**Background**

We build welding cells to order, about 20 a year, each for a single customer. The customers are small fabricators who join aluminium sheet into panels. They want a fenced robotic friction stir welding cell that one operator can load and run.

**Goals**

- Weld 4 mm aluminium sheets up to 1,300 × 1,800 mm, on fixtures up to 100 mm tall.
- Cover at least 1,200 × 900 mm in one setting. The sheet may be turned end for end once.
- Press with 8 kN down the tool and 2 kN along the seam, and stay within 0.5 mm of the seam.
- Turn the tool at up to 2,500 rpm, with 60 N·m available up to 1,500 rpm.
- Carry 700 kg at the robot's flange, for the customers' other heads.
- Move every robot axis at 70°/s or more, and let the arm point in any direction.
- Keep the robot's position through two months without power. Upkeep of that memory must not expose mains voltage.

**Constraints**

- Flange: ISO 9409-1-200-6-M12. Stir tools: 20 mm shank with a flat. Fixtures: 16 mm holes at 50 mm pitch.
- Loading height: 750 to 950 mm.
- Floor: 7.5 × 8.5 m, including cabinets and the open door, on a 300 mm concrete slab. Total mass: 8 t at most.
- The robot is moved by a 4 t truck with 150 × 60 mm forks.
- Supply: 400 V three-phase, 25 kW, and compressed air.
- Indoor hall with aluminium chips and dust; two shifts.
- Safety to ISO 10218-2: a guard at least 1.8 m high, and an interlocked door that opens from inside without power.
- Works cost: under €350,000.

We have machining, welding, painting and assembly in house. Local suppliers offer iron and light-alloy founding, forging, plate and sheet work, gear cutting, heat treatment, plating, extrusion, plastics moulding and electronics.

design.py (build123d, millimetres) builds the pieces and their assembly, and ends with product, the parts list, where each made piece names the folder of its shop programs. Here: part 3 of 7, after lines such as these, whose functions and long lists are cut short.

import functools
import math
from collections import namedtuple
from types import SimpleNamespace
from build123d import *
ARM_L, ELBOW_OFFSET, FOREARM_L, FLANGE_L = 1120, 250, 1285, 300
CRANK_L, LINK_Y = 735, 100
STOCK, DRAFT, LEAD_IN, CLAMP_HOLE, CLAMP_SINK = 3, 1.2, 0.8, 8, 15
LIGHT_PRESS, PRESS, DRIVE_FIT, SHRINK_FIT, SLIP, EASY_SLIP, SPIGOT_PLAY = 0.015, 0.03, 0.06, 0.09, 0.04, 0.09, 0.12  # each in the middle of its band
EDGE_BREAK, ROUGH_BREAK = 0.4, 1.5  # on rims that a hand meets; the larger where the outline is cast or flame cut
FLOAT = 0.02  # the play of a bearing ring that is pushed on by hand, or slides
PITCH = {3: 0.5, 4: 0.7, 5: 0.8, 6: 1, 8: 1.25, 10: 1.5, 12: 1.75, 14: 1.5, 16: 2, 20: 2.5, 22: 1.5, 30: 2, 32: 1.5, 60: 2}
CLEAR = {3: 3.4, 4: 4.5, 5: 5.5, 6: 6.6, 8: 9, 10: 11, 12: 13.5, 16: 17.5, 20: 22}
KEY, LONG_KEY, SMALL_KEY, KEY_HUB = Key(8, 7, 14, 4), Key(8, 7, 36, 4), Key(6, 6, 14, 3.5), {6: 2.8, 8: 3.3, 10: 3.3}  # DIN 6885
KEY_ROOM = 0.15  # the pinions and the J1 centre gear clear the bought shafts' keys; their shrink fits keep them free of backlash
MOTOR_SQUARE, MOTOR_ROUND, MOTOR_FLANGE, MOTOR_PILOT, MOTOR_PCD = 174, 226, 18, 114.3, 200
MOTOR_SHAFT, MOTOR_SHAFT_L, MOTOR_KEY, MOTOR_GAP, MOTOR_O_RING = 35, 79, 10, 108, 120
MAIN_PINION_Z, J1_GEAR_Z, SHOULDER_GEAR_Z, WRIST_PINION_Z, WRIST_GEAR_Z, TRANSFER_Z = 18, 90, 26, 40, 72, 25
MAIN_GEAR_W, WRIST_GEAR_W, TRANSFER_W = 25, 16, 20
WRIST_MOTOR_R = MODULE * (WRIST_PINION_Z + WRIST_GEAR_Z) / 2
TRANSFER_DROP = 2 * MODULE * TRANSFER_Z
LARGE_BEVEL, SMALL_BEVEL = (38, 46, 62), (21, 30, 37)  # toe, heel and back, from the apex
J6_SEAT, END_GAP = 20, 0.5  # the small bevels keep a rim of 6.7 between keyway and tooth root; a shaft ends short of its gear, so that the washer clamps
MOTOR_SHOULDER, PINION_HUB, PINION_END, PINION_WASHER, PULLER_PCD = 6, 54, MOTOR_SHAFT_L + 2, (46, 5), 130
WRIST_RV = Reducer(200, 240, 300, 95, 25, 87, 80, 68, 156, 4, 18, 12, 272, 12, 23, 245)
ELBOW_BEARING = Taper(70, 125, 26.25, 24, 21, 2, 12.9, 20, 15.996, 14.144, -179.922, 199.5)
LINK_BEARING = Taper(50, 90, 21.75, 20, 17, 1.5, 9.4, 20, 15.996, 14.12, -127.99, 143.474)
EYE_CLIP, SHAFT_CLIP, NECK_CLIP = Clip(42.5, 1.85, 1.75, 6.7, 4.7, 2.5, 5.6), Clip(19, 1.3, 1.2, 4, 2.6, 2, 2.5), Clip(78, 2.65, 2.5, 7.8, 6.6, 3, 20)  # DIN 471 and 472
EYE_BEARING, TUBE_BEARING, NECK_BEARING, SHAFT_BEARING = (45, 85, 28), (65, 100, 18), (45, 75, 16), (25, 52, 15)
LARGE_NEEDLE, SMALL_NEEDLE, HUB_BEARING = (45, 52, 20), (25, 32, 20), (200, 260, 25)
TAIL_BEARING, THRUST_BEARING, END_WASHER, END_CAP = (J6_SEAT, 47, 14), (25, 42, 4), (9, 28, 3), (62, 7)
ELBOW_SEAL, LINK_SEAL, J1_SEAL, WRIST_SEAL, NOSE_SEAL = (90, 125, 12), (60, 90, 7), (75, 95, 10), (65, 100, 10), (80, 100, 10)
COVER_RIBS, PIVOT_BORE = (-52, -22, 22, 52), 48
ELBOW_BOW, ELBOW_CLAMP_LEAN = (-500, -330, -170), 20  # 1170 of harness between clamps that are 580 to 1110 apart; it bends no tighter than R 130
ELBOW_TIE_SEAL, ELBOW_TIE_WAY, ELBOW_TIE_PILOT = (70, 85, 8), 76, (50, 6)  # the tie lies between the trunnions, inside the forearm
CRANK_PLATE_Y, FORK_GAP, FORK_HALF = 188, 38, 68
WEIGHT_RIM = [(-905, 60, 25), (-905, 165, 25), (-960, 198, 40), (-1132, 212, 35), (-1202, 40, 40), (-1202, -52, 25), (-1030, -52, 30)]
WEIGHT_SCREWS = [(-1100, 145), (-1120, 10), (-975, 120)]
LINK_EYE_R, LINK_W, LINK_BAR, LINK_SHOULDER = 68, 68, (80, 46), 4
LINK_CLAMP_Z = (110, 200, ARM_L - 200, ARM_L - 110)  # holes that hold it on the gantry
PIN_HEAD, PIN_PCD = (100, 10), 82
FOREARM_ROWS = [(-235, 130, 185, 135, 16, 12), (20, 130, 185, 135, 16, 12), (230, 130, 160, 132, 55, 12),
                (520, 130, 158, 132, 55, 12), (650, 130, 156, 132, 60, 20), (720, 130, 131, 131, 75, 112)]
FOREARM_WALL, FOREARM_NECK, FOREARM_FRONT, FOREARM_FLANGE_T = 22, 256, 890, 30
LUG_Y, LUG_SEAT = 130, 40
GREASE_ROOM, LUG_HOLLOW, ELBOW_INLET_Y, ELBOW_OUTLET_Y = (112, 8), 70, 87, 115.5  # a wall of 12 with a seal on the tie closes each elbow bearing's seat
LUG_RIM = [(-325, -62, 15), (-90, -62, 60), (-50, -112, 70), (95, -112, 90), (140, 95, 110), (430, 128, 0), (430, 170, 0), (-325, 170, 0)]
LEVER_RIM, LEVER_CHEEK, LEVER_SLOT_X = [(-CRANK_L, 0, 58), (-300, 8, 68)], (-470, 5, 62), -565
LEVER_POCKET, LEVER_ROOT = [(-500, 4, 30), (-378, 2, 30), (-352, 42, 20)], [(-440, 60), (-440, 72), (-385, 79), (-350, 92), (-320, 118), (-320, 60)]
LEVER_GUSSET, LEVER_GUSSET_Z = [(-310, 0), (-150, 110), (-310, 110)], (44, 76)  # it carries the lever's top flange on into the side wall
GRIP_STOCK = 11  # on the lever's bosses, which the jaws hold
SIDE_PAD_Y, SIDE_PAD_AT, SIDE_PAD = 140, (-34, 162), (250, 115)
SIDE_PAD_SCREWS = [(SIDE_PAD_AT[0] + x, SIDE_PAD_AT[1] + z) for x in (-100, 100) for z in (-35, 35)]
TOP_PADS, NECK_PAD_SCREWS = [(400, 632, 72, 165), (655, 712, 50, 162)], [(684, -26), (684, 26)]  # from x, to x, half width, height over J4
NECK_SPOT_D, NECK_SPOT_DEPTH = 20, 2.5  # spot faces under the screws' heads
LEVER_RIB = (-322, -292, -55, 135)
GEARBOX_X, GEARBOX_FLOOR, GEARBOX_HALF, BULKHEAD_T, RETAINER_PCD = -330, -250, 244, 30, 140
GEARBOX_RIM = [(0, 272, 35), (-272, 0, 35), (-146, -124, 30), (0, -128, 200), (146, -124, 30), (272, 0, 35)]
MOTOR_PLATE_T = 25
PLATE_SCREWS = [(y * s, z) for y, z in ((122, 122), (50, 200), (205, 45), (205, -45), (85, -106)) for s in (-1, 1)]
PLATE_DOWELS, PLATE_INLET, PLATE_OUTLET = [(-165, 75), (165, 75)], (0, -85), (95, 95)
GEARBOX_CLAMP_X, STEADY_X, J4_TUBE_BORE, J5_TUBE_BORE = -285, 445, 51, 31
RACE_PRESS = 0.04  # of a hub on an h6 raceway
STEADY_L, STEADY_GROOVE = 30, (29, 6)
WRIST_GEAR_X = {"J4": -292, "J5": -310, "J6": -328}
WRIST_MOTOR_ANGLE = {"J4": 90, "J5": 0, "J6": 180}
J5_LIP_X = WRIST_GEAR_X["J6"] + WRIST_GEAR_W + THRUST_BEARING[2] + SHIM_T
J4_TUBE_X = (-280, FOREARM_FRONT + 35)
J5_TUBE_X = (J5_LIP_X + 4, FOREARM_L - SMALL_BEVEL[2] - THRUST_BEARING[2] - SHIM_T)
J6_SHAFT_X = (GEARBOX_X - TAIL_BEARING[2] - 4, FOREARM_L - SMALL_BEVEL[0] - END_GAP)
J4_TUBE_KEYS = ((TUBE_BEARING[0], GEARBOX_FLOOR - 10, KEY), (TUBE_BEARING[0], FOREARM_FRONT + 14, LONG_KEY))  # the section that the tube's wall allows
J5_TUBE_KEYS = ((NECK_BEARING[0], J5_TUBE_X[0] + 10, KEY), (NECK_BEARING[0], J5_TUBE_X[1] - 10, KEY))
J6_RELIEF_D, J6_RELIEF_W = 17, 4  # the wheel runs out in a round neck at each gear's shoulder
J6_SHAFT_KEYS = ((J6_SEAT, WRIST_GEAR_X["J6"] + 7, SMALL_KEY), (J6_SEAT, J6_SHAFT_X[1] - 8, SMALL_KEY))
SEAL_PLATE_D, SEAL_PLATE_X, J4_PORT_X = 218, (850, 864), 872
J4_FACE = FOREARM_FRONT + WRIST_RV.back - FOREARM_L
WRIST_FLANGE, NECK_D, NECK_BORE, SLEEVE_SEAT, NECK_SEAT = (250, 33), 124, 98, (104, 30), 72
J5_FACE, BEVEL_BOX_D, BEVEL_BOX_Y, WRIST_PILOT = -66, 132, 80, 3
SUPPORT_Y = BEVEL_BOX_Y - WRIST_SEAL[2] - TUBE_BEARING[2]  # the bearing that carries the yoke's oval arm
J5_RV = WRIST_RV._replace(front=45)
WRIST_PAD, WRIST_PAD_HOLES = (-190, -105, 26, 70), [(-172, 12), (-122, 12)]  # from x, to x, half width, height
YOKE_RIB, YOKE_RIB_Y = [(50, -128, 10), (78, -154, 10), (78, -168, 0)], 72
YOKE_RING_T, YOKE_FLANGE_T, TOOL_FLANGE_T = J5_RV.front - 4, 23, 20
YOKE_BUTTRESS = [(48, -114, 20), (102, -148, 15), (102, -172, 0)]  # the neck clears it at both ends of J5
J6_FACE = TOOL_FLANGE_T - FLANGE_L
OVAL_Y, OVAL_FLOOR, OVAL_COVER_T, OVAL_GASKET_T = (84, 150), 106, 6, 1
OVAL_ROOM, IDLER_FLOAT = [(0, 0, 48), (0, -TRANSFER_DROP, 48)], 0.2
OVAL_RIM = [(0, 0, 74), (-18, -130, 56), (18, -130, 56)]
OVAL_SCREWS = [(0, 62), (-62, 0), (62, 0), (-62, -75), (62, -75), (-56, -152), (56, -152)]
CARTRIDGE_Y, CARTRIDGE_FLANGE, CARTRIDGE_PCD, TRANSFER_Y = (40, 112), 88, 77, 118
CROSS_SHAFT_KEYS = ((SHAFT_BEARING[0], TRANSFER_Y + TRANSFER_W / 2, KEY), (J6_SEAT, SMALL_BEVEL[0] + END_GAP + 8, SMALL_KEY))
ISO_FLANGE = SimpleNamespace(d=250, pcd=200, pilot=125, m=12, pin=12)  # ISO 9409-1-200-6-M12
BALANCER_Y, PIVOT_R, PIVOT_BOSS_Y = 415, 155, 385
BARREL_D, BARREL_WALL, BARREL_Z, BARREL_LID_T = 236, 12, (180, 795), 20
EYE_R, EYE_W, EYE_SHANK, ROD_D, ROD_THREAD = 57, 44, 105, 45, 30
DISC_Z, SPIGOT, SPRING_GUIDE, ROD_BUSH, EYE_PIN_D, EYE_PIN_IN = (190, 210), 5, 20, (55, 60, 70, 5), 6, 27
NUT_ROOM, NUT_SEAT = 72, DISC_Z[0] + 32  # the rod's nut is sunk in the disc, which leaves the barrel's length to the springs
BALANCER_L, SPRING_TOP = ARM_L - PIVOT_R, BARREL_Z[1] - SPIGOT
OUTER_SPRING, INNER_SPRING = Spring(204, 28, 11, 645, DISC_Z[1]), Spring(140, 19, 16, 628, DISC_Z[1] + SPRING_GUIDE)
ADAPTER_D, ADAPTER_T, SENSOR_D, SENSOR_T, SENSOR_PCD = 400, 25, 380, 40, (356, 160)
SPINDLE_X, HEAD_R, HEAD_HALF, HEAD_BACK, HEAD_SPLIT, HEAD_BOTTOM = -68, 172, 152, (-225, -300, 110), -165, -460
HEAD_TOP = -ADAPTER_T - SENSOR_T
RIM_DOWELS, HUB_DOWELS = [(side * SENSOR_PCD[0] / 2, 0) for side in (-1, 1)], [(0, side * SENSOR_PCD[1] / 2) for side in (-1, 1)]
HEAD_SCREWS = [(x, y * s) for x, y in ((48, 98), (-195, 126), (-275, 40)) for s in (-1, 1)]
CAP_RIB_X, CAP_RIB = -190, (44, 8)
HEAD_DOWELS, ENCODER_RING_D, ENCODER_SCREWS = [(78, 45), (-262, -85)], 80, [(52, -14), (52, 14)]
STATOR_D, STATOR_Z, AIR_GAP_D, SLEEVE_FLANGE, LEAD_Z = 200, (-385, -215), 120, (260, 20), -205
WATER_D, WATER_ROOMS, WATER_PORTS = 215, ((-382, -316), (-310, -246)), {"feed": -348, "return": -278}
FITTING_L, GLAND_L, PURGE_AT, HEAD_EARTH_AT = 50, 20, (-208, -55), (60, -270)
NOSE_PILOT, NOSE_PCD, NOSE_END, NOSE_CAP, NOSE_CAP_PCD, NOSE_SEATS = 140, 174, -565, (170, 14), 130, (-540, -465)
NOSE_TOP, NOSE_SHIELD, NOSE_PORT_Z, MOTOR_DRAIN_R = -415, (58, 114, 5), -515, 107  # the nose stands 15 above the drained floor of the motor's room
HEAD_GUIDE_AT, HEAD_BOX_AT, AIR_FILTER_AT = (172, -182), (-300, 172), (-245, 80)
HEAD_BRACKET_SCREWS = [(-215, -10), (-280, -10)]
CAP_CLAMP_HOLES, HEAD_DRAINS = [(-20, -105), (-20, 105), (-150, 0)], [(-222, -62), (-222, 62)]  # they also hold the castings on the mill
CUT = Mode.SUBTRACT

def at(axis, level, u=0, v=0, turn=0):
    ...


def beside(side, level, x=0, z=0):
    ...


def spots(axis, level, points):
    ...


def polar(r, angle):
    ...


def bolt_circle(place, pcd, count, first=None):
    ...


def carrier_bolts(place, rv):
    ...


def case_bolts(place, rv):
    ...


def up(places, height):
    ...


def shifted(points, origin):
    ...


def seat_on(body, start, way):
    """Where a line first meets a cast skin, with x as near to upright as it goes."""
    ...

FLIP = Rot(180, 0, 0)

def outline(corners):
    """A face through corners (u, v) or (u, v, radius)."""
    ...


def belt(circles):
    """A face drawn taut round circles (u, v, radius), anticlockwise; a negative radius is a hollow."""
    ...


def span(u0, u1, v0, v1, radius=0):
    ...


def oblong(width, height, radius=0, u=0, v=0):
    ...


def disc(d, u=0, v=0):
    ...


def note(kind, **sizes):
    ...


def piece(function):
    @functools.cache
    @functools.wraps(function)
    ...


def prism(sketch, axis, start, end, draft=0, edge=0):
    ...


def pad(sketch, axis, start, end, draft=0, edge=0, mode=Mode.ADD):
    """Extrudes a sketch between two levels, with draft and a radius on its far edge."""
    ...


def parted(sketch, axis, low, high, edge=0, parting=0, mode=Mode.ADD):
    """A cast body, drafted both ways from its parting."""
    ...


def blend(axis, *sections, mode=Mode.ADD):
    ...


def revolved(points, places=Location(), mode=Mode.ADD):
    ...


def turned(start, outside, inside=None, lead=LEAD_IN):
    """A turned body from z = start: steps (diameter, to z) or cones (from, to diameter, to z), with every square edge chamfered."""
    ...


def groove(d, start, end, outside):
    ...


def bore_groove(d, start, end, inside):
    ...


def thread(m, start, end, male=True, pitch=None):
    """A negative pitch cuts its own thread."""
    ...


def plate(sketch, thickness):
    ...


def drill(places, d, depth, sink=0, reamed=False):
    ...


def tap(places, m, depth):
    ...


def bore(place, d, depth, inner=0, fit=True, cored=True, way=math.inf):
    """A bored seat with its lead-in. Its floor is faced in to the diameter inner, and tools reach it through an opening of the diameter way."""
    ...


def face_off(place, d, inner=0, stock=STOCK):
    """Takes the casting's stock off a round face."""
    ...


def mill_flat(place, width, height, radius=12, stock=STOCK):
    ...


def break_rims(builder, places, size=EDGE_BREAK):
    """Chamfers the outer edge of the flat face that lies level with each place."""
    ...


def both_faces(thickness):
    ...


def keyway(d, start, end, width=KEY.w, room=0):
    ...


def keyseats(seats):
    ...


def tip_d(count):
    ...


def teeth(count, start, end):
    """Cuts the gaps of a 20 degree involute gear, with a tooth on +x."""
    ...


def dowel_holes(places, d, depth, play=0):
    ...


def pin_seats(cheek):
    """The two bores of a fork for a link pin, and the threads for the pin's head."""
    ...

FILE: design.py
@piece
def make_weight(thickness, notch=0):
    with BuildPart() as weight:
        plate(outline(WEIGHT_RIM) - disc(notch, -905, 70) if notch else outline(WEIGHT_RIM), thickness)
        break_rims(weight, both_faces(thickness), ROUGH_BREAK)
        drill(spots("+Z", thickness, WEIGHT_SCREWS), CLEAR[20], thickness + 1)
    return weight.part


@functools.cache
def link_body():
    with BuildPart() as body:
        parted(span(-LINK_BAR[0] / 2, LINK_BAR[0] / 2, 0, ARM_L, 15), "Y", -LINK_BAR[1] / 2, LINK_BAR[1] / 2, 8)
        for z in (0, ARM_L):
            parted(disc(2 * LINK_EYE_R, 0, z), "Y", -LINK_W / 2 - STOCK, LINK_W / 2 + STOCK)
    return body.part


@piece
def make_link():
    with BuildPart() as link:
        add(link_body())
        drill(spots("+Y", LINK_BAR[1] / 2, [(0, z) for z in LINK_CLAMP_Z]), CLAMP_HOLE, LINK_BAR[1] + 2)
        for z in (0, ARM_L):
            for side in (-1, 1):
                face_off(beside(side, LINK_W / 2, 0, z), 2 * LINK_EYE_R + 6, 76)
                bore(beside(side, LINK_W / 2, 0, z), LINK_BEARING[1] - PRESS, LINK_W / 2 - LINK_SHOULDER, 80)
            bore(beside(1, LINK_SHOULDER, 0, z), 80, 2 * LINK_SHOULDER + 4, 80, fit=False)
    return link.part


@piece
def make_link_pin():
    """It slides through both cones, and its cap then clamps them on their spacer."""
    with BuildPart() as pin:
        turned(-54, [(LINK_BEARING[0] - 4, LINK_BEARING[0] - FLOAT, -48), (LINK_BEARING[0] - FLOAT, LINK_SHOULDER + LINK_BEARING[2]),
                     (LINK_SEAL[0] - SLIP, FORK_HALF), (PIN_HEAD[0], FORK_HALF + PIN_HEAD[1])])
        drill(bolt_circle(at("+Z", FORK_HALF + PIN_HEAD[1]), PIN_PCD, 4), CLEAR[8], PIN_HEAD[1] + 1)
        tap([at("-Z", -54)], 16, 32)
    return pin.part


@piece
def make_pin_cap():
    end = -LINK_SHOULDER - LINK_BEARING[2]
    with BuildPart() as cap:
        turned(-FORK_HALF, [(LINK_SEAL[0] - SLIP, end)], [(CLEAR[16], -56), (LINK_BEARING[0], end)])
    return cap.part


# Balancers: z from the lower pivot

@piece
def make_balancer_pin():
    seat = BALANCER_Y - EYE_BEARING[2] / 2
    clip = seat + EYE_BEARING[2]
    with BuildPart() as pin:
        turned(PIVOT_BOSS_Y - 58, [(PIVOT_BORE + DRIVE_FIT, PIVOT_BOSS_Y), (56, seat), (EYE_BEARING[0] + PRESS, clip + 7)])
        groove(EYE_CLIP.groove, clip, clip + EYE_CLIP.width, EYE_BEARING[0])
    return pin.part


@piece
def make_pivot_cap():
    """It closes the cover's second pivot bore, which serves on the other side."""
    with BuildPart() as cap:
        turned(PIVOT_BOSS_Y - 16, [(PIVOT_BORE + DRIVE_FIT, PIVOT_BOSS_Y), (100, PIVOT_BOSS_Y + 8)])
    return cap.part


def eye_pin_hole(across, z):
    """Drilled and reamed at assembly through the eye and the tip of its thread together, once that is tightened to 400 N m. A spring pin then locks them."""
    drill([at("+Y", across / 2, 0, z)], EYE_PIN_D, across + 1, reamed=True)


def spanner_flats(d, across, z):
    for way in (1, -1):
        mill_flat(at("+X" if way > 0 else "-X", way * across / 2, 0, z), d, 18, 4, (d - across) / 2)


@piece
def make_spring_pin():
    with BuildPart() as pin:
        turned(-20, [(EYE_PIN_D, 20)], [(3.6, 20)], lead=0.4)
        pad(span(0, 4, -0.3, 0.3), "Z", -20, 20, mode=CUT)
    return pin.part


@functools.cache
def eye_body():
    with BuildPart() as body:
        parted(disc(2 * EYE_R), "Y", -EYE_W / 2, EYE_W / 2, 3)
        parted(span(-30, 30, 30, EYE_SHANK + STOCK - 0.1, 2), "Y", 1 - EYE_W / 2, EYE_W / 2 - 1)
    return body.part


@piece
def make_balancer_eye():
    depth = (EYE_W + EYE_BEARING[2]) / 2
    with BuildPart() as eye:
        add(eye_body())
        bore(at("+Y", EYE_W / 2), EYE_BEARING[1] - PRESS, depth, 76)
        bore(at("+Y", EYE_W / 2 - depth), 76, EYE_W - depth + 0.5, 76, fit=False)
        mill_flat(at("+Z", EYE_SHANK), 76, 56, 10)
        tap([at("+Z", EYE_SHANK)], ROD_THREAD, 40)
        eye_pin_hole(EYE_W, EYE_SHANK - EYE_PIN_IN)
    return eye.part


@piece
def make_balancer_bottom():
    inside = BARREL_D - 2 * BARREL_WALL
    with BuildPart() as bottom:
        turned(EYE_SHANK - 35, [(ROD_THREAD, EYE_SHANK), (56, 150), (56, 110, BARREL_Z[0] - 16), (BARREL_D, BARREL_Z[0]), (inside - 0.8, BARREL_Z[0] + SPIGOT)])
        groove(ROD_THREAD - 3, EYE_SHANK - 5, EYE_SHANK, ROD_THREAD)
        thread(ROD_THREAD, EYE_SHANK - 35, EYE_SHANK - 5)
        drill([at("+Z", BARREL_Z[0] + SPIGOT, 80)], 6, 22)
        eye_pin_hole(ROD_THREAD, EYE_SHANK - EYE_PIN_IN)
        drill([at("+X", 28, 0, EYE_SHANK + 25)], 16, 57)  # for a tommy bar
    return bottom.part


def spring_spigot(spring):
    return spring.outer - 2 * spring.wire - 3


def barrel_screws(level):
    return bolt_circle(at("+Z", level), BARREL_D - BARREL_WALL, 10)


@piece
def make_barrel():
    with BuildPart() as barrel:
        pad(disc(BARREL_D) - disc(BARREL_D - 2 * BARREL_WALL), "Z", *BARREL_Z)
        note("sawn", section={"type": "tube", "d": BARREL_D, "wall": BARREL_WALL}, start=BARREL_Z[0], end=BARREL_Z[1])
        tap(barrel_screws(BARREL_Z[1]), 6, 18)
    return barrel.part


@piece
def make_barrel_lid():
    top = BARREL_Z[1] + BARREL_LID_T
    with BuildPart() as lid:
        turned(SPRING_TOP - SPRING_GUIDE, [(spring_spigot(INNER_SPRING), SPRING_TOP), (BARREL_D - 2 * BARREL_WALL - 0.8, BARREL_Z[1]), (BARREL_D, top), (110, top + 12)], [(ROD_BUSH[0], top + 12)])
        drill(barrel_screws(top), CLEAR[6], BARREL_LID_T + 1)
    return lid.part


@piece
def make_rod_bush():
    """It is sold with a bore that closes to this size in its seat."""
    d, length, flange, thickness = ROD_BUSH
    seat = BARREL_Z[1] + BARREL_LID_T + 12
    with BuildPart() as bush:
        turned(seat + thickness - length, [(d + PRESS, seat), (flange, seat + thickness)], [(ROD_D + SLIP, seat + thickness)])
    return bush.part


@piece
def make_balancer_rod():
    low, high = INNER_SPRING.seat + SPRING_GUIDE, BALANCER_L - EYE_SHANK
    with BuildPart() as rod:
        turned(NUT_SEAT - 30, [(ROD_THREAD, low), (ROD_D - 0.08, high), (ROD_THREAD, high + 35)])
        groove(ROD_THREAD - 3, NUT_SEAT + 4, NUT_SEAT + 9, ROD_THREAD)
        groove(ROD_THREAD - 3, high, high + 5, ROD_THREAD)
        thread(ROD_THREAD, NUT_SEAT - 30, NUT_SEAT + 4)
        thread(ROD_THREAD, high + 5, high + 35)
        spanner_flats(ROD_D, 41, high - 13)
        eye_pin_hole(ROD_THREAD, high + EYE_PIN_IN)
    return rod.part


@piece
def make_spring_disc():
    with BuildPart() as seat:
        turned(DISC_Z[0], [(BARREL_D - 2 * BARREL_WALL - 3, DISC_Z[1]), *((spring_spigot(spring), spring.seat + SPRING_GUIDE) for spring in (OUTER_SPRING, INNER_SPRING))],
               [(NUT_ROOM, NUT_SEAT), (ROD_THREAD + 0.5, INNER_SPRING.seat + SPRING_GUIDE)])
    return seat.part


@piece
def make_spring(size, top=SPRING_TOP):
    with BuildPart() as spring:
        pad(disc(size.outer) - disc(size.outer - 2 * size.wire), "Z", 0, top - size.seat)
    return spring.part


# Forearm: about the elbow

def forearm_section(half, above, below, bevel, radius):
    ridge = 0.025 * half
    right = [(half - bevel, ridge - below), (half, bevel - below), (half, above - bevel), (half - bevel, above - ridge)]
    corners = [(0, -below, 0), *((y, z, radius) for y, z in right), (0, above, 0), *((-y, z, radius) for y, z in right[::-1])]
    return Pos(0, ELBOW_OFFSET) * outline(corners)


def along_j4(level, way="+"):
    return at(way + "X", level, 0, ELBOW_OFFSET)


def cast_flange(d, face, back, z=0):
    """A flange across x whose back is drafted away from the parting at y = 0."""
    lean = math.copysign(d / 2 * math.tan(math.radians(DRAFT)), back - face)
    wedge = prism(outline([(face, -d), (face, d), (back - lean, d), (back + lean, 0), (back - lean, -d)]), "Z", z - d, z + d)
    flange = (prism(disc(d, 0, z), "X", face, back + 2 * lean) & wedge).solid()
    add(flange.chamfer(ROUGH_BREAK, None, flange.edges().filter_by(GeomType.ELLIPSE)))


@functools.cache
def forearm_body():
    gearbox = Pos(0, ELBOW_OFFSET) * outline(GEARBOX_RIM)
    with BuildPart() as body:
        blend("X", *((x, forearm_section(*sizes)) for x, *sizes in FOREARM_ROWS))
        pad(disc(FOREARM_NECK, 0, ELBOW_OFFSET), "X", FOREARM_ROWS[-1][0] - 10, FOREARM_FRONT - 10)
        cast_flange(WRIST_RV.flange + 4, FOREARM_FRONT + STOCK, FOREARM_FRONT - FOREARM_FLANGE_T, ELBOW_OFFSET)
        blend("X", (GEARBOX_X - STOCK, gearbox), (GEARBOX_FLOOR + 10, gearbox), (-170, Pos(0, ELBOW_OFFSET) * outline([tuple(0.45 * size for size in corner) for corner in GEARBOX_RIM])))
        for side in (-1, 1):
            pad(span(GEARBOX_X - 10, -170, 0, 2 * ELBOW_OFFSET), "Y", side * GEARBOX_HALF, side * 300, mode=CUT)
        parted(outline(LUG_RIM), "Y", 4 - LUG_Y, LUG_Y - 4, ROUGH_BREAK)
        for sketch in (belt(LEVER_RIM), outline(LEVER_ROOT)):
            lever = prism(sketch, "Y", LINK_Y - FORK_HALF + 2, LUG_Y - 6, DRAFT)
            add(lever.fillet(ROUGH_BREAK, lever.faces().filter_by(Axis.Y).edges()))
        pad(span(*LEVER_RIB, 10), "Y", LUG_Y - 15, LUG_Y + 6, 5, ROUGH_BREAK)
        for start, end, half, height in TOP_PADS:
            parted(span(start, end, ELBOW_OFFSET + 110, ELBOW_OFFSET + height, 4), "Y", -half, half, ROUGH_BREAK)
        pad(belt([(-CRANK_L, 0, LEVER_RIM[0][2] - 2), LEVER_CHEEK]), "Y", LINK_Y, LINK_Y + FORK_HALF - 2, DRAFT, 4)
        pad(disc(PIN_HEAD[0], -CRANK_L), "Y", LINK_Y - FORK_HALF - GRIP_STOCK, LINK_Y + FORK_HALF + GRIP_STOCK)
        for side in (-1, 1):
            pad(disc(176), "Y", side * 110, side * (LUG_Y + STOCK), 5)
            pad(oblong(*SIDE_PAD, 20, *SIDE_PAD_AT), "Y", side * 110, side * (SIDE_PAD_Y + STOCK), 3)
            pad(oblong(110, 70, 12, *SIDE_PAD_AT), "Y", side * (SIDE_PAD_Y + STOCK), side * (SIDE_PAD_Y - 7), 10, mode=CUT)
    return body.part

@functools.cache
def forearm_room():
    front = GEARBOX_FLOOR + BULKHEAD_T
    with BuildPart() as room:
        blend("X", *((max(x, front), forearm_section(half - FOREARM_WALL, above - FOREARM_WALL, below - FOREARM_WALL, max(bevel - 12, 16), min(radius, 60))) for x, half, above, below, bevel, radius in FOREARM_ROWS))
        pad(disc(FOREARM_NECK - 2 * FOREARM_WALL, 0, ELBOW_OFFSET), "X", FOREARM_ROWS[-1][0] - 10, FOREARM_FRONT + 60)
        pad(outline([(-303, -40, 15), (-95, -40, 15), (-95, 90, 25), (112, 100, 15), (112, 200, 15), (front, 200, 15), (front, 112, 15), (-303, 100, 15)]), "Y", -104, 104)
        pad(outline(LEVER_GUSSET), "Z", *LEVER_GUSSET_Z, mode=CUT)
        pad(belt(LEVER_POCKET), "Y", LINK_Y - FORK_HALF - 25, LINK_Y, DRAFT, 8)
        pad(outline([(-120, -30, 10), (-45, -85, 50), (70, -85, 60), (105, 160, 10), (-120, 160, 10)]), "Y", -LUG_HOLLOW, LUG_HOLLOW)
        pad(disc(tip_d(WRIST_GEAR_Z) + 15, 0, ELBOW_OFFSET), "X", GEARBOX_X - 40, GEARBOX_FLOOR - STOCK)
        for side in (-1, 1):
            pad(Pos(0, ELBOW_OFFSET) * disc(88, side * 78, 78), "X", GEARBOX_X - 40, GEARBOX_FLOOR - 5)
            pad(Pos(0, ELBOW_OFFSET) * disc(60, side * 98, -58), "X", GEARBOX_X - 40, GEARBOX_FLOOR - 5)
        for angle in WRIST_MOTOR_ANGLE.values():
            pad(Pos(0, ELBOW_OFFSET) * disc(tip_d(WRIST_PINION_Z) + 13, *polar(WRIST_MOTOR_R, angle)), "X", GEARBOX_X - 40, GEARBOX_FLOOR - 18)
            pad(Pos(0, ELBOW_OFFSET) * disc(72, *polar(WRIST_MOTOR_R, angle)), "X", GEARBOX_X, GEARBOX_FLOOR + 15)
    return room.part


def gearbox_clamp_seat():
    return at("-Y", -GEARBOX_HALF, GEARBOX_CLAMP_X, ELBOW_OFFSET, 90 + ELBOW_CLAMP_LEAN)


def j4_ports():
    return [beside(side, WRIST_RV.flange / 2 + 2, J4_PORT_X, ELBOW_OFFSET) for side in (-1, 1)]


def elbow_ports(y):
    """On the lug's front. Grease goes in behind each bearing, through its rollers, and out in front of its seal."""
    x, z = polar(200, -12)
    return [seat_on(forearm_body(), (x, side * y, z), (-x, 0, -z)) for side in (-1, 1)]


def neck_pad_seats():
    return spots("+Z", ELBOW_OFFSET + TOP_PADS[1][3] - NECK_SPOT_DEPTH, NECK_PAD_SCREWS)


@piece
def make_forearm():
    """Its lever works at 50 to 56 MPa with the full payload."""
    wall = LUG_Y - LUG_SEAT - GREASE_ROOM[1]
    lip = wall - ELBOW_TIE_SEAL[2]
    with BuildPart() as forearm:
        add(forearm_body())
        add(forearm_room(), mode=CUT)
        add(lever_slot(), mode=CUT)
        face_off(along_j4(FOREARM_FRONT), WRIST_RV.flange + 10)
        bore(along_j4(FOREARM_FRONT), WRIST_RV.body, 9, FOREARM_NECK - 2 * FOREARM_WALL)
        bore(along_j4(FOREARM_FRONT - 9), SEAL_PLATE_D, FOREARM_FRONT - 9 - SEAL_PLATE_X[0], FOREARM_NECK - 2 * FOREARM_WALL)
        tap(case_bolts(along_j4(FOREARM_FRONT), WRIST_RV), 12, 38)
        tap(j4_ports(), 10, 13)
        drill(j4_ports(), 6, 46)
        mill_flat(at("-X", GEARBOX_X, 0, ELBOW_OFFSET + 65), 530, 396)
        face_off(along_j4(GEARBOX_FLOOR, "-"), 176, 86)
        bore(along_j4(GEARBOX_FLOOR, "-"), TUBE_BEARING[1] - PRESS, TUBE_BEARING[2], 90)
        bore(along_j4(GEARBOX_FLOOR + TUBE_BEARING[2], "-"), 90, BULKHEAD_T - TUBE_BEARING[2] + 1, 90, fit=False)
        tap(bolt_circle(along_j4(GEARBOX_FLOOR, "-"), RETAINER_PCD, 6), 12, BULKHEAD_T + 4)
        drill(bolt_circle(along_j4(GEARBOX_FLOOR, "-"), RETAINER_PCD, 6), 20, 4.6)  # seats of the gantry's clamping screws
        tap(spots("-X", GEARBOX_X, shifted(PLATE_SCREWS, (0, ELBOW_OFFSET))), 8, 23)
        drill(spots("-X", GEARBOX_X, shifted(PLATE_DOWELS, (0, ELBOW_OFFSET))), 10, 18, reamed=True)
        tap([gearbox_clamp_seat()], 12, 24)
        bore(up(neck_pad_seats(), NECK_SPOT_DEPTH), NECK_SPOT_D, NECK_SPOT_DEPTH, fit=False, cored=False)
        tap(neck_pad_seats(), 10, 20)
        for y, depth in ((ELBOW_INLET_Y, 61), (ELBOW_OUTLET_Y, 54)):
            tap(elbow_ports(y), 10, 13)
            drill(elbow_ports(y), 5, depth)
        for side in (-1, 1):
            face_off(beside(side, LUG_Y), 180, 110)
            bore(beside(side, LUG_Y), ELBOW_BEARING[1] - PRESS, LUG_SEAT, GREASE_ROOM[0])
            bore(beside(side, LUG_Y - LUG_SEAT), *GREASE_ROOM, fit=False)
            bore(beside(side, wall), *ELBOW_TIE_SEAL[1:], cored=False)
            bore(beside(side, lip), ELBOW_TIE_WAY, lip - LUG_HOLLOW + 1, fit=False, cored=False)
            mill_flat(beside(side, SIDE_PAD_Y, *SIDE_PAD_AT), *SIDE_PAD)
            tap([beside(side, SIDE_PAD_Y, *point) for point in SIDE_PAD_SCREWS], 12, 42)
            face_off(at("+Y" if side > 0 else "-Y", LINK_Y + side * FORK_HALF, -CRANK_L), PIN_HEAD[0] + 6, 0, GRIP_STOCK)
        pin_seats(FORK_HALF - FORK_GAP)
        break_rims(forearm, [along_j4(FOREARM_FRONT), along_j4(GEARBOX_X, "-"), beside(-1, SIDE_PAD_Y), beside(1, SIDE_PAD_Y),
                             at("-Y", LINK_Y - FORK_HALF), at("+Y", LINK_Y + FORK_HALF)], ROUGH_BREAK)
    return forearm.part


@functools.cache
def lever_slot():
    with BuildPart() as slot:
        pad(span(-850, LEVER_SLOT_X, LINK_Y - FORK_GAP, LINK_Y + FORK_GAP, 20), "Z", -110, 110)
        parted(disc(LINK_SEAL[0] - 2 * STOCK, -CRANK_L), "Y", 0, 2 * LINK_Y + 10, parting=LINK_Y)
    return slot.part


def wrist_motor_place(joint):
    """On the motor plate, whose z = 0 is its rear face."""
    return Pos(*polar(WRIST_MOTOR_R, WRIST_MOTOR_ANGLE[joint])) * Rot(0, 0, 45)


@piece
def make_motor_plate():
    with BuildPart() as cover:
        plate(outline(GEARBOX_RIM), MOTOR_PLATE_T)
        break_rims(cover, both_faces(MOTOR_PLATE_T))
        bore(at("+Z", MOTOR_PLATE_T), TAIL_BEARING[1] + FLOAT, TAIL_BEARING[2] + 6, cored=False)
        for joint in WRIST_MOTOR_ANGLE:
            bore(wrist_motor_place(joint) * FLIP, MOTOR_PILOT, MOTOR_PLATE_T + 0.5, MOTOR_PILOT)
            tap(bolt_circle(wrist_motor_place(joint) * FLIP, MOTOR_PCD, 4), 12, MOTOR_PLATE_T + 4)
        bore(spots("-Z", 0, PLATE_SCREWS), 15, 9, fit=False, cored=False)
        drill(spots("+Z", MOTOR_PLATE_T, PLATE_SCREWS), CLEAR[8], MOTOR_PLATE_T + 1)
        drill(spots("+Z", MOTOR_PLATE_T, PLATE_DOWELS), 10.04, MOTOR_PLATE_T + 2, sink=11.2, reamed=True)
        tap(spots("-Z", 0, [PLATE_INLET, PLATE_OUTLET]), 10, MOTOR_PLATE_T + 4)
    return cover.part


@piece
def make_retainer():
    with BuildPart() as retainer:
        plate(disc(168) - disc(90), 6)
        drill(bolt_circle(at("+Z", 6), RETAINER_PCD, 6), CLEAR[12], 7)
    return retainer.part


@piece
def make_wrist_pinion(joint):
    """Its hub is clamped between the motor shaft's shoulder and an end washer, so its teeth can meet only their own wheel."""
    start = WRIST_GEAR_X[joint] - GEARBOX_X + MOTOR_PLATE_T
    end = start + WRIST_GEAR_W
    with BuildPart() as pinion:
        turned(MOTOR_SHOULDER, [(PINION_HUB, start), (tip_d(WRIST_PINION_Z), end), (PINION_HUB, PINION_END)], [(MOTOR_SHAFT, PINION_END)])
        teeth(WRIST_PINION_Z, start, end)
        keyway(MOTOR_SHAFT, MOTOR_SHOULDER, PINION_END, MOTOR_KEY, KEY_ROOM)
    return pinion.part


@piece
def make_pinion_washer():
    with BuildPart() as washer:
        plate(disc(PINION_WASHER[0]), PINION_WASHER[1])
        drill([at("+Z", PINION_WASHER[1])], CLEAR[8], PINION_WASHER[1] + 1)
    return washer.part


def wrist_wheel(joint, d, ends, key=KEY):
    """The teeth, the keyway, and two threads for a puller."""
    teeth(WRIST_GEAR_Z, WRIST_GEAR_X[joint], WRIST_GEAR_X[joint] + WRIST_GEAR_W)
    keyway(d, *ends, key.w)
    tap(bolt_circle(at("-Z", WRIST_GEAR_X[joint]), PULLER_PCD, 2), 10, WRIST_GEAR_W + 3)


@piece
def make_j4_gear():
    """Its hub stops on the tube's bearing."""
    start = WRIST_GEAR_X["J4"]
    with BuildPart() as gear:
        turned(start, [(tip_d(WRIST_GEAR_Z), start + WRIST_GEAR_W), (86, GEARBOX_FLOOR - 3), (78, GEARBOX_FLOOR)], [(TUBE_BEARING[0] - LIGHT_PRESS, GEARBOX_FLOOR)])
        wrist_wheel("J4", TUBE_BEARING[0], (start, GEARBOX_FLOOR))
    return gear.part


@piece
def make_j5_gear():
    """Its lip stops on the tube's end, and the J6 shaft's rear thrust bearing keeps it there."""
    start, end = WRIST_GEAR_X["J5"], J4_TUBE_X[0] - 3
    with BuildPart() as gear:
        turned(start, [(tip_d(WRIST_GEAR_Z), start + WRIST_GEAR_W), (62, end)], [(THRUST_BEARING[1] + 1, J5_LIP_X), (28, J5_TUBE_X[0]), (NECK_BEARING[0] - RACE_PRESS, end)])
        bore_groove(NECK_BEARING[0] + 8, J5_TUBE_X[0], J5_TUBE_X[0] + 2, NECK_BEARING[0])  # the keyway runs out in it
        wrist_wheel("J5", NECK_BEARING[0], (J5_TUBE_X[0] + 1, end))
    return gear.part


@piece
def make_j6_gear():
    """It lies between the shaft's shoulder and the tail bearing, which a circlip holds."""
    start, end = WRIST_GEAR_X["J6"], WRIST_GEAR_X["J6"] + WRIST_GEAR_W
    with BuildPart() as gear:
        turned(GEARBOX_X, [(28, start), (tip_d(WRIST_GEAR_Z), end)], [(J6_SEAT - LIGHT_PRESS, end)])
        wrist_wheel("J6", J6_SEAT, (GEARBOX_X, end), SMALL_KEY)
    return gear.part


def drive_tube(d, ends, seats, hollow, needle, rear_oversize=LIGHT_PRESS):
    """Drawn precision tube, one millimetre over its ground seats. The hub that is shrunk on over the needle bearing's seat closes that to N6."""
    seat, start, end = needle
    inside = [(seat - LIGHT_PRESS, end), (hollow, ends[1])] if start == ends[0] else [(hollow, start), (seat - LIGHT_PRESS, end)]
    turned(ends[0], [(d + rear_oversize, seats[0]), (d + 1, seats[1]), (d + LIGHT_PRESS, ends[1])], inside, lead=0.3)


@piece
def make_j4_tube():
    start = J4_TUBE_X[0]
    with BuildPart() as tube:
        drive_tube(TUBE_BEARING[0], J4_TUBE_X, (GEARBOX_FLOOR + TUBE_BEARING[2], SEAL_PLATE_X[0] - 5), J4_TUBE_BORE, (LARGE_NEEDLE[1], start, start + LARGE_NEEDLE[2]))
        keyseats(J4_TUBE_KEYS)
    return tube.part


@piece
def make_j5_tube():
    """Its rear seat is also the large needle bearing's raceway, so the wheel's bore has the interference."""
    end = J5_TUBE_X[1]
    with BuildPart() as tube:
        drive_tube(NECK_BEARING[0], J5_TUBE_X, (J4_TUBE_X[0] + LARGE_NEEDLE[2] + 3, FOREARM_L - NECK_SEAT - NECK_BEARING[2]), J5_TUBE_BORE, (SMALL_NEEDLE[1], end - SMALL_NEEDLE[2], end),
                   rear_oversize=0)
        keyseats(J5_TUBE_KEYS)
        tap([at("+X", (NECK_BEARING[0] + 1) / 2, 0, STEADY_X)], 5, 10)
    return tube.part


@piece
def make_j6_shaft():
    """A thrust bearing at each end of the J5 tube holds it, so its bevel is set from the wrist; the tail bearing floats as the forearm warms."""
    seat, race, shoulder, clip = J6_SEAT + LIGHT_PRESS, SMALL_NEEDLE[0], WRIST_GEAR_X["J6"] + WRIST_GEAR_W, GEARBOX_X - TAIL_BEARING[2]
    with BuildPart() as shaft:
        turned(J6_SHAFT_X[0], [(seat, shoulder), (race, FOREARM_L - SMALL_BEVEL[2]), (seat, J6_SHAFT_X[1])], lead=0.3)
        with BuildSketch(Plane.XZ) as necks:
            with Locations([(J6_RELIEF_D / 2 + J6_RELIEF_W, z) for z in (shoulder - J6_RELIEF_W / 2, FOREARM_L - SMALL_BEVEL[2] + J6_RELIEF_W / 2)]):
                SlotOverall(2 * J6_RELIEF_W, J6_RELIEF_W)
        revolve(necks.sketch, Axis.Z, mode=CUT)
        groove(SHAFT_CLIP.groove, clip - SHAFT_CLIP.width, clip, J6_SEAT)
        keyseats(J6_SHAFT_KEYS)
        tap([at("+Z", J6_SHAFT_X[1])], 8, 16)
    return shaft.part


@piece
def make_steady_bush():
    """Halves the J6 shaft's span inside the J5 tube: it whirls at 2400 rpm and runs at 1650. The ground shaft runs in it, on the oil in its pores, with 40 N at 2.2 m/s."""
    with BuildPart() as bush:
        turned(-STEADY_L / 2, [(J5_TUBE_BORE - 0.3, STEADY_L / 2)], [(SMALL_NEEDLE[0] + EASY_SLIP, STEADY_L / 2)])
        groove(STEADY_GROOVE[0], -STEADY_GROOVE[1] / 2, STEADY_GROOVE[1] / 2, J5_TUBE_BORE)
    return bush.part


@piece
def make_seal_plate():
    """It shuts the J4 reducer's grease room off from the hollow forearm."""
    start, end = SEAL_PLATE_X
    with BuildPart() as wall:
        turned(start, [(SEAL_PLATE_D + SHRINK_FIT, end)], [(80, end - WRIST_SEAL[2]), (WRIST_SEAL[1], end)])
    return wall.part


# Wrist: about its centre, with the flange pointing down

@functools.cache
def wrist_housing_body():
    with BuildPart() as body:
        cast_flange(WRIST_FLANGE[0], J4_FACE - WRIST_PILOT - STOCK, J4_FACE + WRIST_FLANGE[1] - 2)
        pad(disc(NECK_D), "X", J4_FACE + 10, -16)
        parted(disc(BEVEL_BOX_D), "Y", -50, BEVEL_BOX_Y)
        parted(span(*WRIST_PAD[:2], NECK_BORE / 2, WRIST_PAD[3], 4), "Y", -WRIST_PAD[2], WRIST_PAD[2])
        pad(disc(WRIST_RV.carrier + 18), "Y", J5_FACE + 24, J5_FACE - WRIST_PILOT, DRAFT)
        blend("Y", (-40, span(J4_FACE + 20, -160, -14, 14, 6)), (-116, span(J4_FACE + 20, -235, -11, 11, 6)))
    return body.part


@functools.cache
def wrist_housing_room():
    with BuildPart() as room:
        pad(disc(NECK_BORE), "X", J4_FACE - 50, -10)
        pad(disc(106), "Y", SUPPORT_Y - 4, J5_FACE - 40, 0.6)
        pad(disc(84), "Y", SUPPORT_Y - 10, BEVEL_BOX_Y + 30, DRAFT)
    return room.part


@piece
def make_wrist_housing():
    with BuildPart() as housing:
        add(wrist_housing_body())
        add(wrist_housing_room(), mode=CUT)
        face_off(at("-X", J4_FACE - WRIST_PILOT), WRIST_FLANGE[0] + 6, 90)
        bore(at("-X", J4_FACE - WRIST_PILOT), WRIST_RV.carrier, WRIST_PILOT, NECK_BORE)
        bore(at("-X", J4_FACE), *SLEEVE_SEAT, NECK_BORE)
        tap(carrier_bolts(at("-X", J4_FACE), WRIST_RV), 12, WRIST_FLANGE[1] + 5)
        bore(at("-Y", J5_FACE - WRIST_PILOT), WRIST_RV.carrier, WRIST_PILOT, 102)
        tap(carrier_bolts(at("-Y", J5_FACE), WRIST_RV), 12, 28)
        bore(at("+Y", BEVEL_BOX_Y), TUBE_BEARING[1] - PRESS, BEVEL_BOX_Y - SUPPORT_Y, 90)
        bore(at("+Y", SUPPORT_Y), 90, 5, 90, fit=False)
        tap([at("+X", BEVEL_BOX_D / 2)], 10, 17)
        tap(spots("+Z", WRIST_PAD[3], WRIST_PAD_HOLES), 8, 12)
    return housing.part


@piece
def make_neck_sleeve():
    end = -LARGE_BEVEL[2] - 2
    with BuildPart() as sleeve:
        turned(J4_FACE + 0.5, [(SLEEVE_SEAT[0] + DRIVE_FIT, J4_FACE + SLEEVE_SEAT[1]), (88, end)], [(68, -NECK_SEAT - NECK_BEARING[2]), (NECK_BEARING[1] + FLOAT, end)])
        bore_groove(NECK_CLIP.groove, -NECK_SEAT, NECK_CLIP.width - NECK_SEAT, NECK_BEARING[1])
    return sleeve.part


@functools.cache
def yoke_body():
    seat, flange = J5_FACE - J5_RV.front, J6_FACE + WRIST_RV.back
    with BuildPart() as body:
        revolved([(0, flange - STOCK), (WRIST_RV.flange - 2, flange - STOCK), (WRIST_RV.flange - 4, flange + YOKE_FLANGE_T - ROUGH_BREAK),
                  (WRIST_RV.flange - 4 - 2 * ROUGH_BREAK, flange + YOKE_FLANGE_T), (236, flange + YOKE_FLANGE_T), (96, -130), (0, -130)])
        pad(belt([(0, 0, WRIST_RV.flange / 2), (-70, -165, 15), (70, -165, 15)]), "Y", seat - STOCK, seat + YOKE_RING_T, edge=ROUGH_BREAK)
        pad(outline(YOKE_BUTTRESS + [(-x, z, r) for x, z, r in YOKE_BUTTRESS[::-1]]), "Y", seat + YOKE_RING_T - 2, -26)
        pad(outline(YOKE_RIB + [(-x, z, r) for x, z, r in YOKE_RIB[::-1]]), "Y", YOKE_RIB_Y, OVAL_Y[0] + 4)
        pad(belt(OVAL_RIM), "Y", OVAL_Y[1] + STOCK, OVAL_Y[0], edge=6)
        pad(disc(84, 0, -TRANSFER_DROP), "Y", OVAL_Y[0] + 10, -36, edge=15)
    return body.part


@functools.cache
def yoke_room():
    with BuildPart() as room:
        pad(belt(OVAL_ROOM), "Y", OVAL_FLOOR + STOCK, OVAL_Y[1] + 30)
        pad(disc(68, 0, -TRANSFER_DROP), "Y", OVAL_Y[0], -24, edge=10)
        for z in (0, -TRANSFER_DROP):
            pad(disc(WRIST_SEAL[0] - 2 * STOCK, 0, z), "Y", OVAL_Y[0] - 5, OVAL_FLOOR + 10)
        revolved([(0, -230), (200, -230), (200, -182), (84, -168), (64, -136), (0, -136)])
    return room.part


def yoke_outlet():
    return Pos(0, 0, -TRANSFER_DROP) * Rot(0, -20, 0) * at("+X", 42)


@piece
def make_yoke():
    ring, flange = at("-Y", J5_FACE - J5_RV.front), at("-Z", J6_FACE + WRIST_RV.back)
    with BuildPart() as yoke:
        add(yoke_body())
        add(yoke_room(), mode=CUT)
        face_off(ring, WRIST_RV.flange + 6, WRIST_RV.body - 14)
        bore(ring, WRIST_RV.body, YOKE_RING_T + 1, WRIST_RV.body)
        tap(case_bolts(ring, WRIST_RV), 12, YOKE_RING_T + 4)
        face_off(flange, WRIST_RV.flange + 6, 194)
        bore(flange, WRIST_RV.body, 9, 200)
        tap(case_bolts(flange, WRIST_RV), 12, YOKE_FLANGE_T + 4)
        mill_flat(at("+Y", OVAL_Y[1], 0, -54), 166, 274)
        mill_flat(at("+Y", OVAL_FLOOR, 0, -TRANSFER_DROP / 2), 92, TRANSFER_DROP + 92, 46)
        for z in (0, -TRANSFER_DROP):
            bore(at("+Y", OVAL_FLOOR, 0, z), WRIST_SEAL[0], OVAL_FLOOR - OVAL_Y[0] + 1, WRIST_SEAL[0])
            tap(bolt_circle(at("+Y", OVAL_FLOOR, 0, z), CARTRIDGE_PCD, 4), 5, 12)
        drill([at("+Y", OVAL_FLOOR, 0, -TRANSFER_DROP / 2)], 20, OVAL_FLOOR - OVAL_Y[0] + 2, sink=21.2, reamed=True)
        tap([yoke_outlet()], 10, 12)
        tap(spots("+Y", OVAL_Y[1], OVAL_SCREWS), 6, 13)
    return yoke.part


@piece
def make_cartridge():
    (start, end), seat = CARTRIDGE_Y, SHAFT_BEARING[1] + FLOAT
    with BuildPart() as cartridge:
        turned(start, [(WRIST_SEAL[0] - SLIP, OVAL_FLOOR), (CARTRIDGE_FLANGE, end)], [(seat, start + SHAFT_BEARING[2]), (46, end - SHAFT_BEARING[2]), (seat, end)])
        drill(bolt_circle(at("+Z", end), CARTRIDGE_PCD, 4), CLEAR[5], end - OVAL_FLOOR + 1)
    return cartridge.part


@piece
def make_cross_shaft():
    seat, start, end = SHAFT_BEARING[0] + LIGHT_PRESS, SMALL_BEVEL[0] + END_GAP, TRANSFER_Y + TRANSFER_W - END_GAP
    with BuildPart() as shaft:
        turned(start, [(J6_SEAT + LIGHT_PRESS, SMALL_BEVEL[2] + 1), (seat, CARTRIDGE_Y[0] + SHAFT_BEARING[2]), (31, CARTRIDGE_Y[1] - SHAFT_BEARING[2]), (seat, end)])
        keyseats(CROSS_SHAFT_KEYS)
        tap([at("-Z", start), at("+Z", end)], 8, 16)
    return shaft.part


@piece
def make_idler_pin():
    with BuildPart() as pin:
        turned(OVAL_FLOOR - 18, [(20.04, OVAL_FLOOR), (SMALL_NEEDLE[0], TRANSFER_Y + TRANSFER_W + IDLER_FLOAT), (36, TRANSFER_Y + TRANSFER_W + 6)])
    return pin.part


@piece
def make_oval_cover():
    with BuildPart() as cover:
        plate(belt(OVAL_RIM), OVAL_COVER_T)
        drill(spots("-Z", 0, OVAL_SCREWS), CLEAR[6], OVAL_COVER_T + 1, sink=13.5)
        tap([at("-Z", 0, 0, -TRANSFER_DROP / 2)], 10, OVAL_COVER_T + 4)
    return cover.part


@piece
def make_oval_gasket():
    with BuildPart() as gasket:
        plate(belt(OVAL_RIM) - belt(OVAL_ROOM), OVAL_GASKET_T)
        drill(spots("+Z", OVAL_GASKET_T, OVAL_SCREWS), CLEAR[6], OVAL_GASKET_T + 1)
    return gasket.part


@piece
def make_j5_cover():
    with BuildPart() as cover:
        turned(0, [(WRIST_RV.flange - 4, 18), (248, 220, 34)], [(WRIST_RV.body, 9), (10 - PITCH[10], 34)])
        drill(case_bolts(at("+Z", 18), WRIST_RV), CLEAR[12], 19)
        tap([at("+Z", 34)], 10, 29)
    return cover.part


def flange_bolts(level):
    return bolt_circle(at("-Z", level), ISO_FLANGE.pcd, 6, 30)


@piece
def make_tool_flange():
    """ISO 9409-1-200-6-M12."""
    with BuildPart() as flange:
        turned(0, [(ISO_FLANGE.d - SLIP, TOOL_FLANGE_T + WRIST_PILOT)], [(ISO_FLANGE.pilot, 10), (0, TOOL_FLANGE_T), (WRIST_RV.carrier, TOOL_FLANGE_T + WRIST_PILOT)])
        tap(carrier_bolts(at("+Z", TOOL_FLANGE_T), WRIST_RV), 12, TOOL_FLANGE_T + 4)
        tap(flange_bolts(0), ISO_FLANGE.m, TOOL_FLANGE_T + 7)
        drill([at("-Z", 0, ISO_FLANGE.pcd / 2)], ISO_FLANGE.pin, 14, reamed=True)
    return flange.part


# Spindle head: down from the middle of the tool flange; the round pieces about the spindle's axis

@piece
def make_adapter():
    with BuildPart() as adapter:
        plate(belt([(0, 0, ADAPTER_D / 2), (*HEAD_GUIDE_AT, 36)]), ADAPTER_T)
        break_rims(adapter, both_faces(ADAPTER_T))
        drill(flange_bolts(0), CLEAR[ISO_FLANGE.m], ADAPTER_T + 1)
        drill([at("+Z", ADAPTER_T, ISO_FLANGE.pcd / 2)], ISO_FLANGE.pin + SLIP, ADAPTER_T + 2, sink=13.2, reamed=True)
        drill(bolt_circle(at("+Z", ADAPTER_T), SENSOR_PCD[0], 20), CLEAR[8], ADAPTER_T + 1)
        bore(at("+Z", ADAPTER_T), ISO_FLANGE.pilot, ADAPTER_T + 0.5, ISO_FLANGE.pilot)
        tap([at("-Z", 0, *HEAD_GUIDE_AT)], 12, ADAPTER_T + 4)
        dowel_holes(spots("-Z", 0, RIM_DOWELS), 10, ADAPTER_T + 2)
    return adapter.part


@piece
def make_centring_ring():
    with BuildPart() as ring:
        turned(-20, [(ISO_FLANGE.pilot + SHRINK_FIT, 0), (ISO_FLANGE.pilot - SLIP, 8)], [(105, 8)])
    return ring.part


@piece
def make_force_sensor():
    """Each face is located by one dowel in a hole, and clocked by a second in a radial slot."""
    with BuildPart() as sensor:
        turned(0, [(SENSOR_D - 40, 4), (SENSOR_D, SENSOR_T)], [(100, 20), (300, SENSOR_T)])
        tap(bolt_circle(at("+Z", SENSOR_T), SENSOR_PCD[0], 20), 8, 20)
        drill(bolt_circle(at("+Z", 20), SENSOR_PCD[1], 6, 0), CLEAR[12], 21)
        dowel_holes(spots("+Z", SENSOR_T, RIM_DOWELS[:1]) + spots("-Z", 0, HUB_DOWELS[:1]), 10, 14, SLIP)
        pad(oblong(13, 10 + SLIP, 4.5, *RIM_DOWELS[1]), "Z", SENSOR_T - 14, SENSOR_T, mode=CUT)
        pad(oblong(10 + SLIP, 13, 4.5, *HUB_DOWELS[1]), "Z", 0, 14, mode=CUT)
    return sensor.part


def head_outline():
    shoulder, back, half = HEAD_BACK
    front = SPINDLE_X + math.sqrt(HEAD_R ** 2 - HEAD_HALF ** 2)
    rear = [(front, HEAD_HALF), (shoulder, HEAD_HALF, 16), (shoulder, half, 12), (back, half, 20)]
    return (outline(rear + [(x, -y, *r) for x, y, *r in rear[::-1]]) + (disc(2 * HEAD_R, SPINDLE_X) & span(front, 300, -300, 300))).faces()[0]


@functools.cache
def head_cap_body():
    with BuildPart() as body:
        pad(head_outline(), "Z", HEAD_SPLIT - STOCK, HEAD_TOP + STOCK, DRAFT)
        pad(oblong(CAP_RIB[0], 2 * (HEAD_HALF + CAP_RIB[1]), 6, CAP_RIB_X), "Z", HEAD_SPLIT - STOCK, HEAD_TOP + STOCK, DRAFT)
    return body.part


@functools.cache
def head_cap_room():
    with BuildPart() as room:
        half = [(62, 45, 20), (5, 132, 20), (-168, 132, 15), (-185, 98, 10), (-242, 62, 15)]
        pad(outline(half + [(x, -y, r) for x, y, r in half[::-1]]), "Z", HEAD_SPLIT - 30, HEAD_TOP - 38, DRAFT, 5)
        pad(disc(126, SPINDLE_X + 8), "Z", HEAD_TOP, HEAD_SPLIT - 31, DRAFT, mode=CUT)
        pad(disc(54, SPINDLE_X), "Z", HEAD_SPLIT - 30, HEAD_SPLIT + 44, DRAFT, 3)
    return room.part

@piece
def make_head_cap():
    with BuildPart() as cap:
        add(head_cap_body())
        add(head_cap_room(), mode=CUT)
        mill_flat(at("+Z", HEAD_TOP, -98), 414, 328)
        mill_flat(at("-Z", HEAD_SPLIT, -98), 414, 328)
        break_rims(cap, [at("+Z", HEAD_TOP), at("-Z", HEAD_SPLIT)], ROUGH_BREAK)
        bore(at("-Z", HEAD_SPLIT, SPINDLE_X), NECK_BEARING[1] + FLOAT, NECK_BEARING[2] + 1, 60)
        bore(at("-Z", HEAD_SPLIT + NECK_BEARING[2] + 1, SPINDLE_X), 60, 30, fit=False)
        bore(spots("+Z", HEAD_TOP, HEAD_SCREWS), 20, 14, fit=False, cored=False)
        drill(spots("-Z", HEAD_SPLIT, HEAD_SCREWS), CLEAR[12], HEAD_TOP - HEAD_SPLIT - 10)
        drill(spots("+Z", HEAD_TOP, HEAD_DOWELS), 11, HEAD_TOP - HEAD_SPLIT - 15)
        drill(spots("-Z", HEAD_SPLIT, HEAD_DOWELS), 10.04, 17, sink=11.2, reamed=True)
        tap(bolt_circle(at("+Z", HEAD_TOP), SENSOR_PCD[1], 6, 0), 12, 29)
        dowel_holes(spots("+Z", HEAD_TOP, HUB_DOWELS), 10, 20)
        tap(spots("+Z", HEAD_TOP, HEAD_BRACKET_SCREWS), 8, 19)
        tap([at("+Z", HEAD_TOP, *PURGE_AT)], 14, 42)
        drill(spots("+Z", HEAD_TOP, CAP_CLAMP_HOLES), CLAMP_SINK, 39)
        tap(spots("-Z", HEAD_SPLIT, shifted(ENCODER_SCREWS, (SPINDLE_X, 0))), 4, 11)
    return cap.part


@functools.cache
def head_housing_body():
    with BuildPart() as body:
        pad(head_outline(), "Z", HEAD_SPLIT + STOCK, HEAD_BOTTOM - STOCK, DRAFT)
    return body.part


@functools.cache
def head_housing_room():
    with BuildPart() as room:
        pad(disc(252, SPINDLE_X), "Z", HEAD_SPLIT + 40, HEAD_BOTTOM + 30, DRAFT, 8)
        half = [(-204, 40, 20), (-162, 106, 12), (-208, 106, 12), (-256, 55, 20)]
        pad(outline(half + [(x, -y, r) for x, y, r in half[::-1]]), "Z", HEAD_SPLIT + 40, HEAD_BOTTOM + 20, 0.6, 4)
        for side in (-1, 1):
            pad(belt([(-95, -385, 30), (-155, -245, 36), (-160, -375, 36)]), "Y", side * (HEAD_HALF + 30), side * (HEAD_HALF - 10))
    return room.part


def on_head_back(y, z):
    return seat_on(head_housing_body(), (2 * HEAD_BACK[1], y, z), (1, 0, 0)) * Rot(0, 0, -90)


@piece
def make_head_housing():
    with BuildPart() as housing:
        add(head_housing_body())
        add(head_housing_room(), mode=CUT)
        mill_flat(at("+Z", HEAD_SPLIT, -98), 414, 314)
        mill_flat(at("-Z", HEAD_BOTTOM, -98), 414, 314)
        bore(at("+Z", HEAD_SPLIT, SPINDLE_X), *SLEEVE_FLANGE, 244)
        bore(at("-Z", HEAD_BOTTOM, SPINDLE_X), NOSE_PILOT, 31, NOSE_PILOT)
        tap(bolt_circle(at("-Z", HEAD_BOTTOM, SPINDLE_X), NOSE_PCD, 8), 12, 34)
        tap(spots("+Z", HEAD_SPLIT, HEAD_SCREWS), 12, 28)
        drill(spots("+Z", HEAD_SPLIT, HEAD_DOWELS), 10, 18, reamed=True)
        drill([on_head_back(0, LEAD_Z)], 24, 125)
        tap([on_head_back(0, LEAD_Z)], 32, 16)
        tap([on_head_back(*HEAD_EARTH_AT)], 8, 17)
        drill([at("-Y", -HEAD_HALF, SPINDLE_X, z) for z in WATER_PORTS.values()], 20, 36)
        drill(spots("-Z", HEAD_BOTTOM, HEAD_DRAINS), CLAMP_SINK, 21)
        drill([at("-Z", HEAD_BOTTOM, SPINDLE_X + MOTOR_DRAIN_R)], 8, 32)
    return housing.part
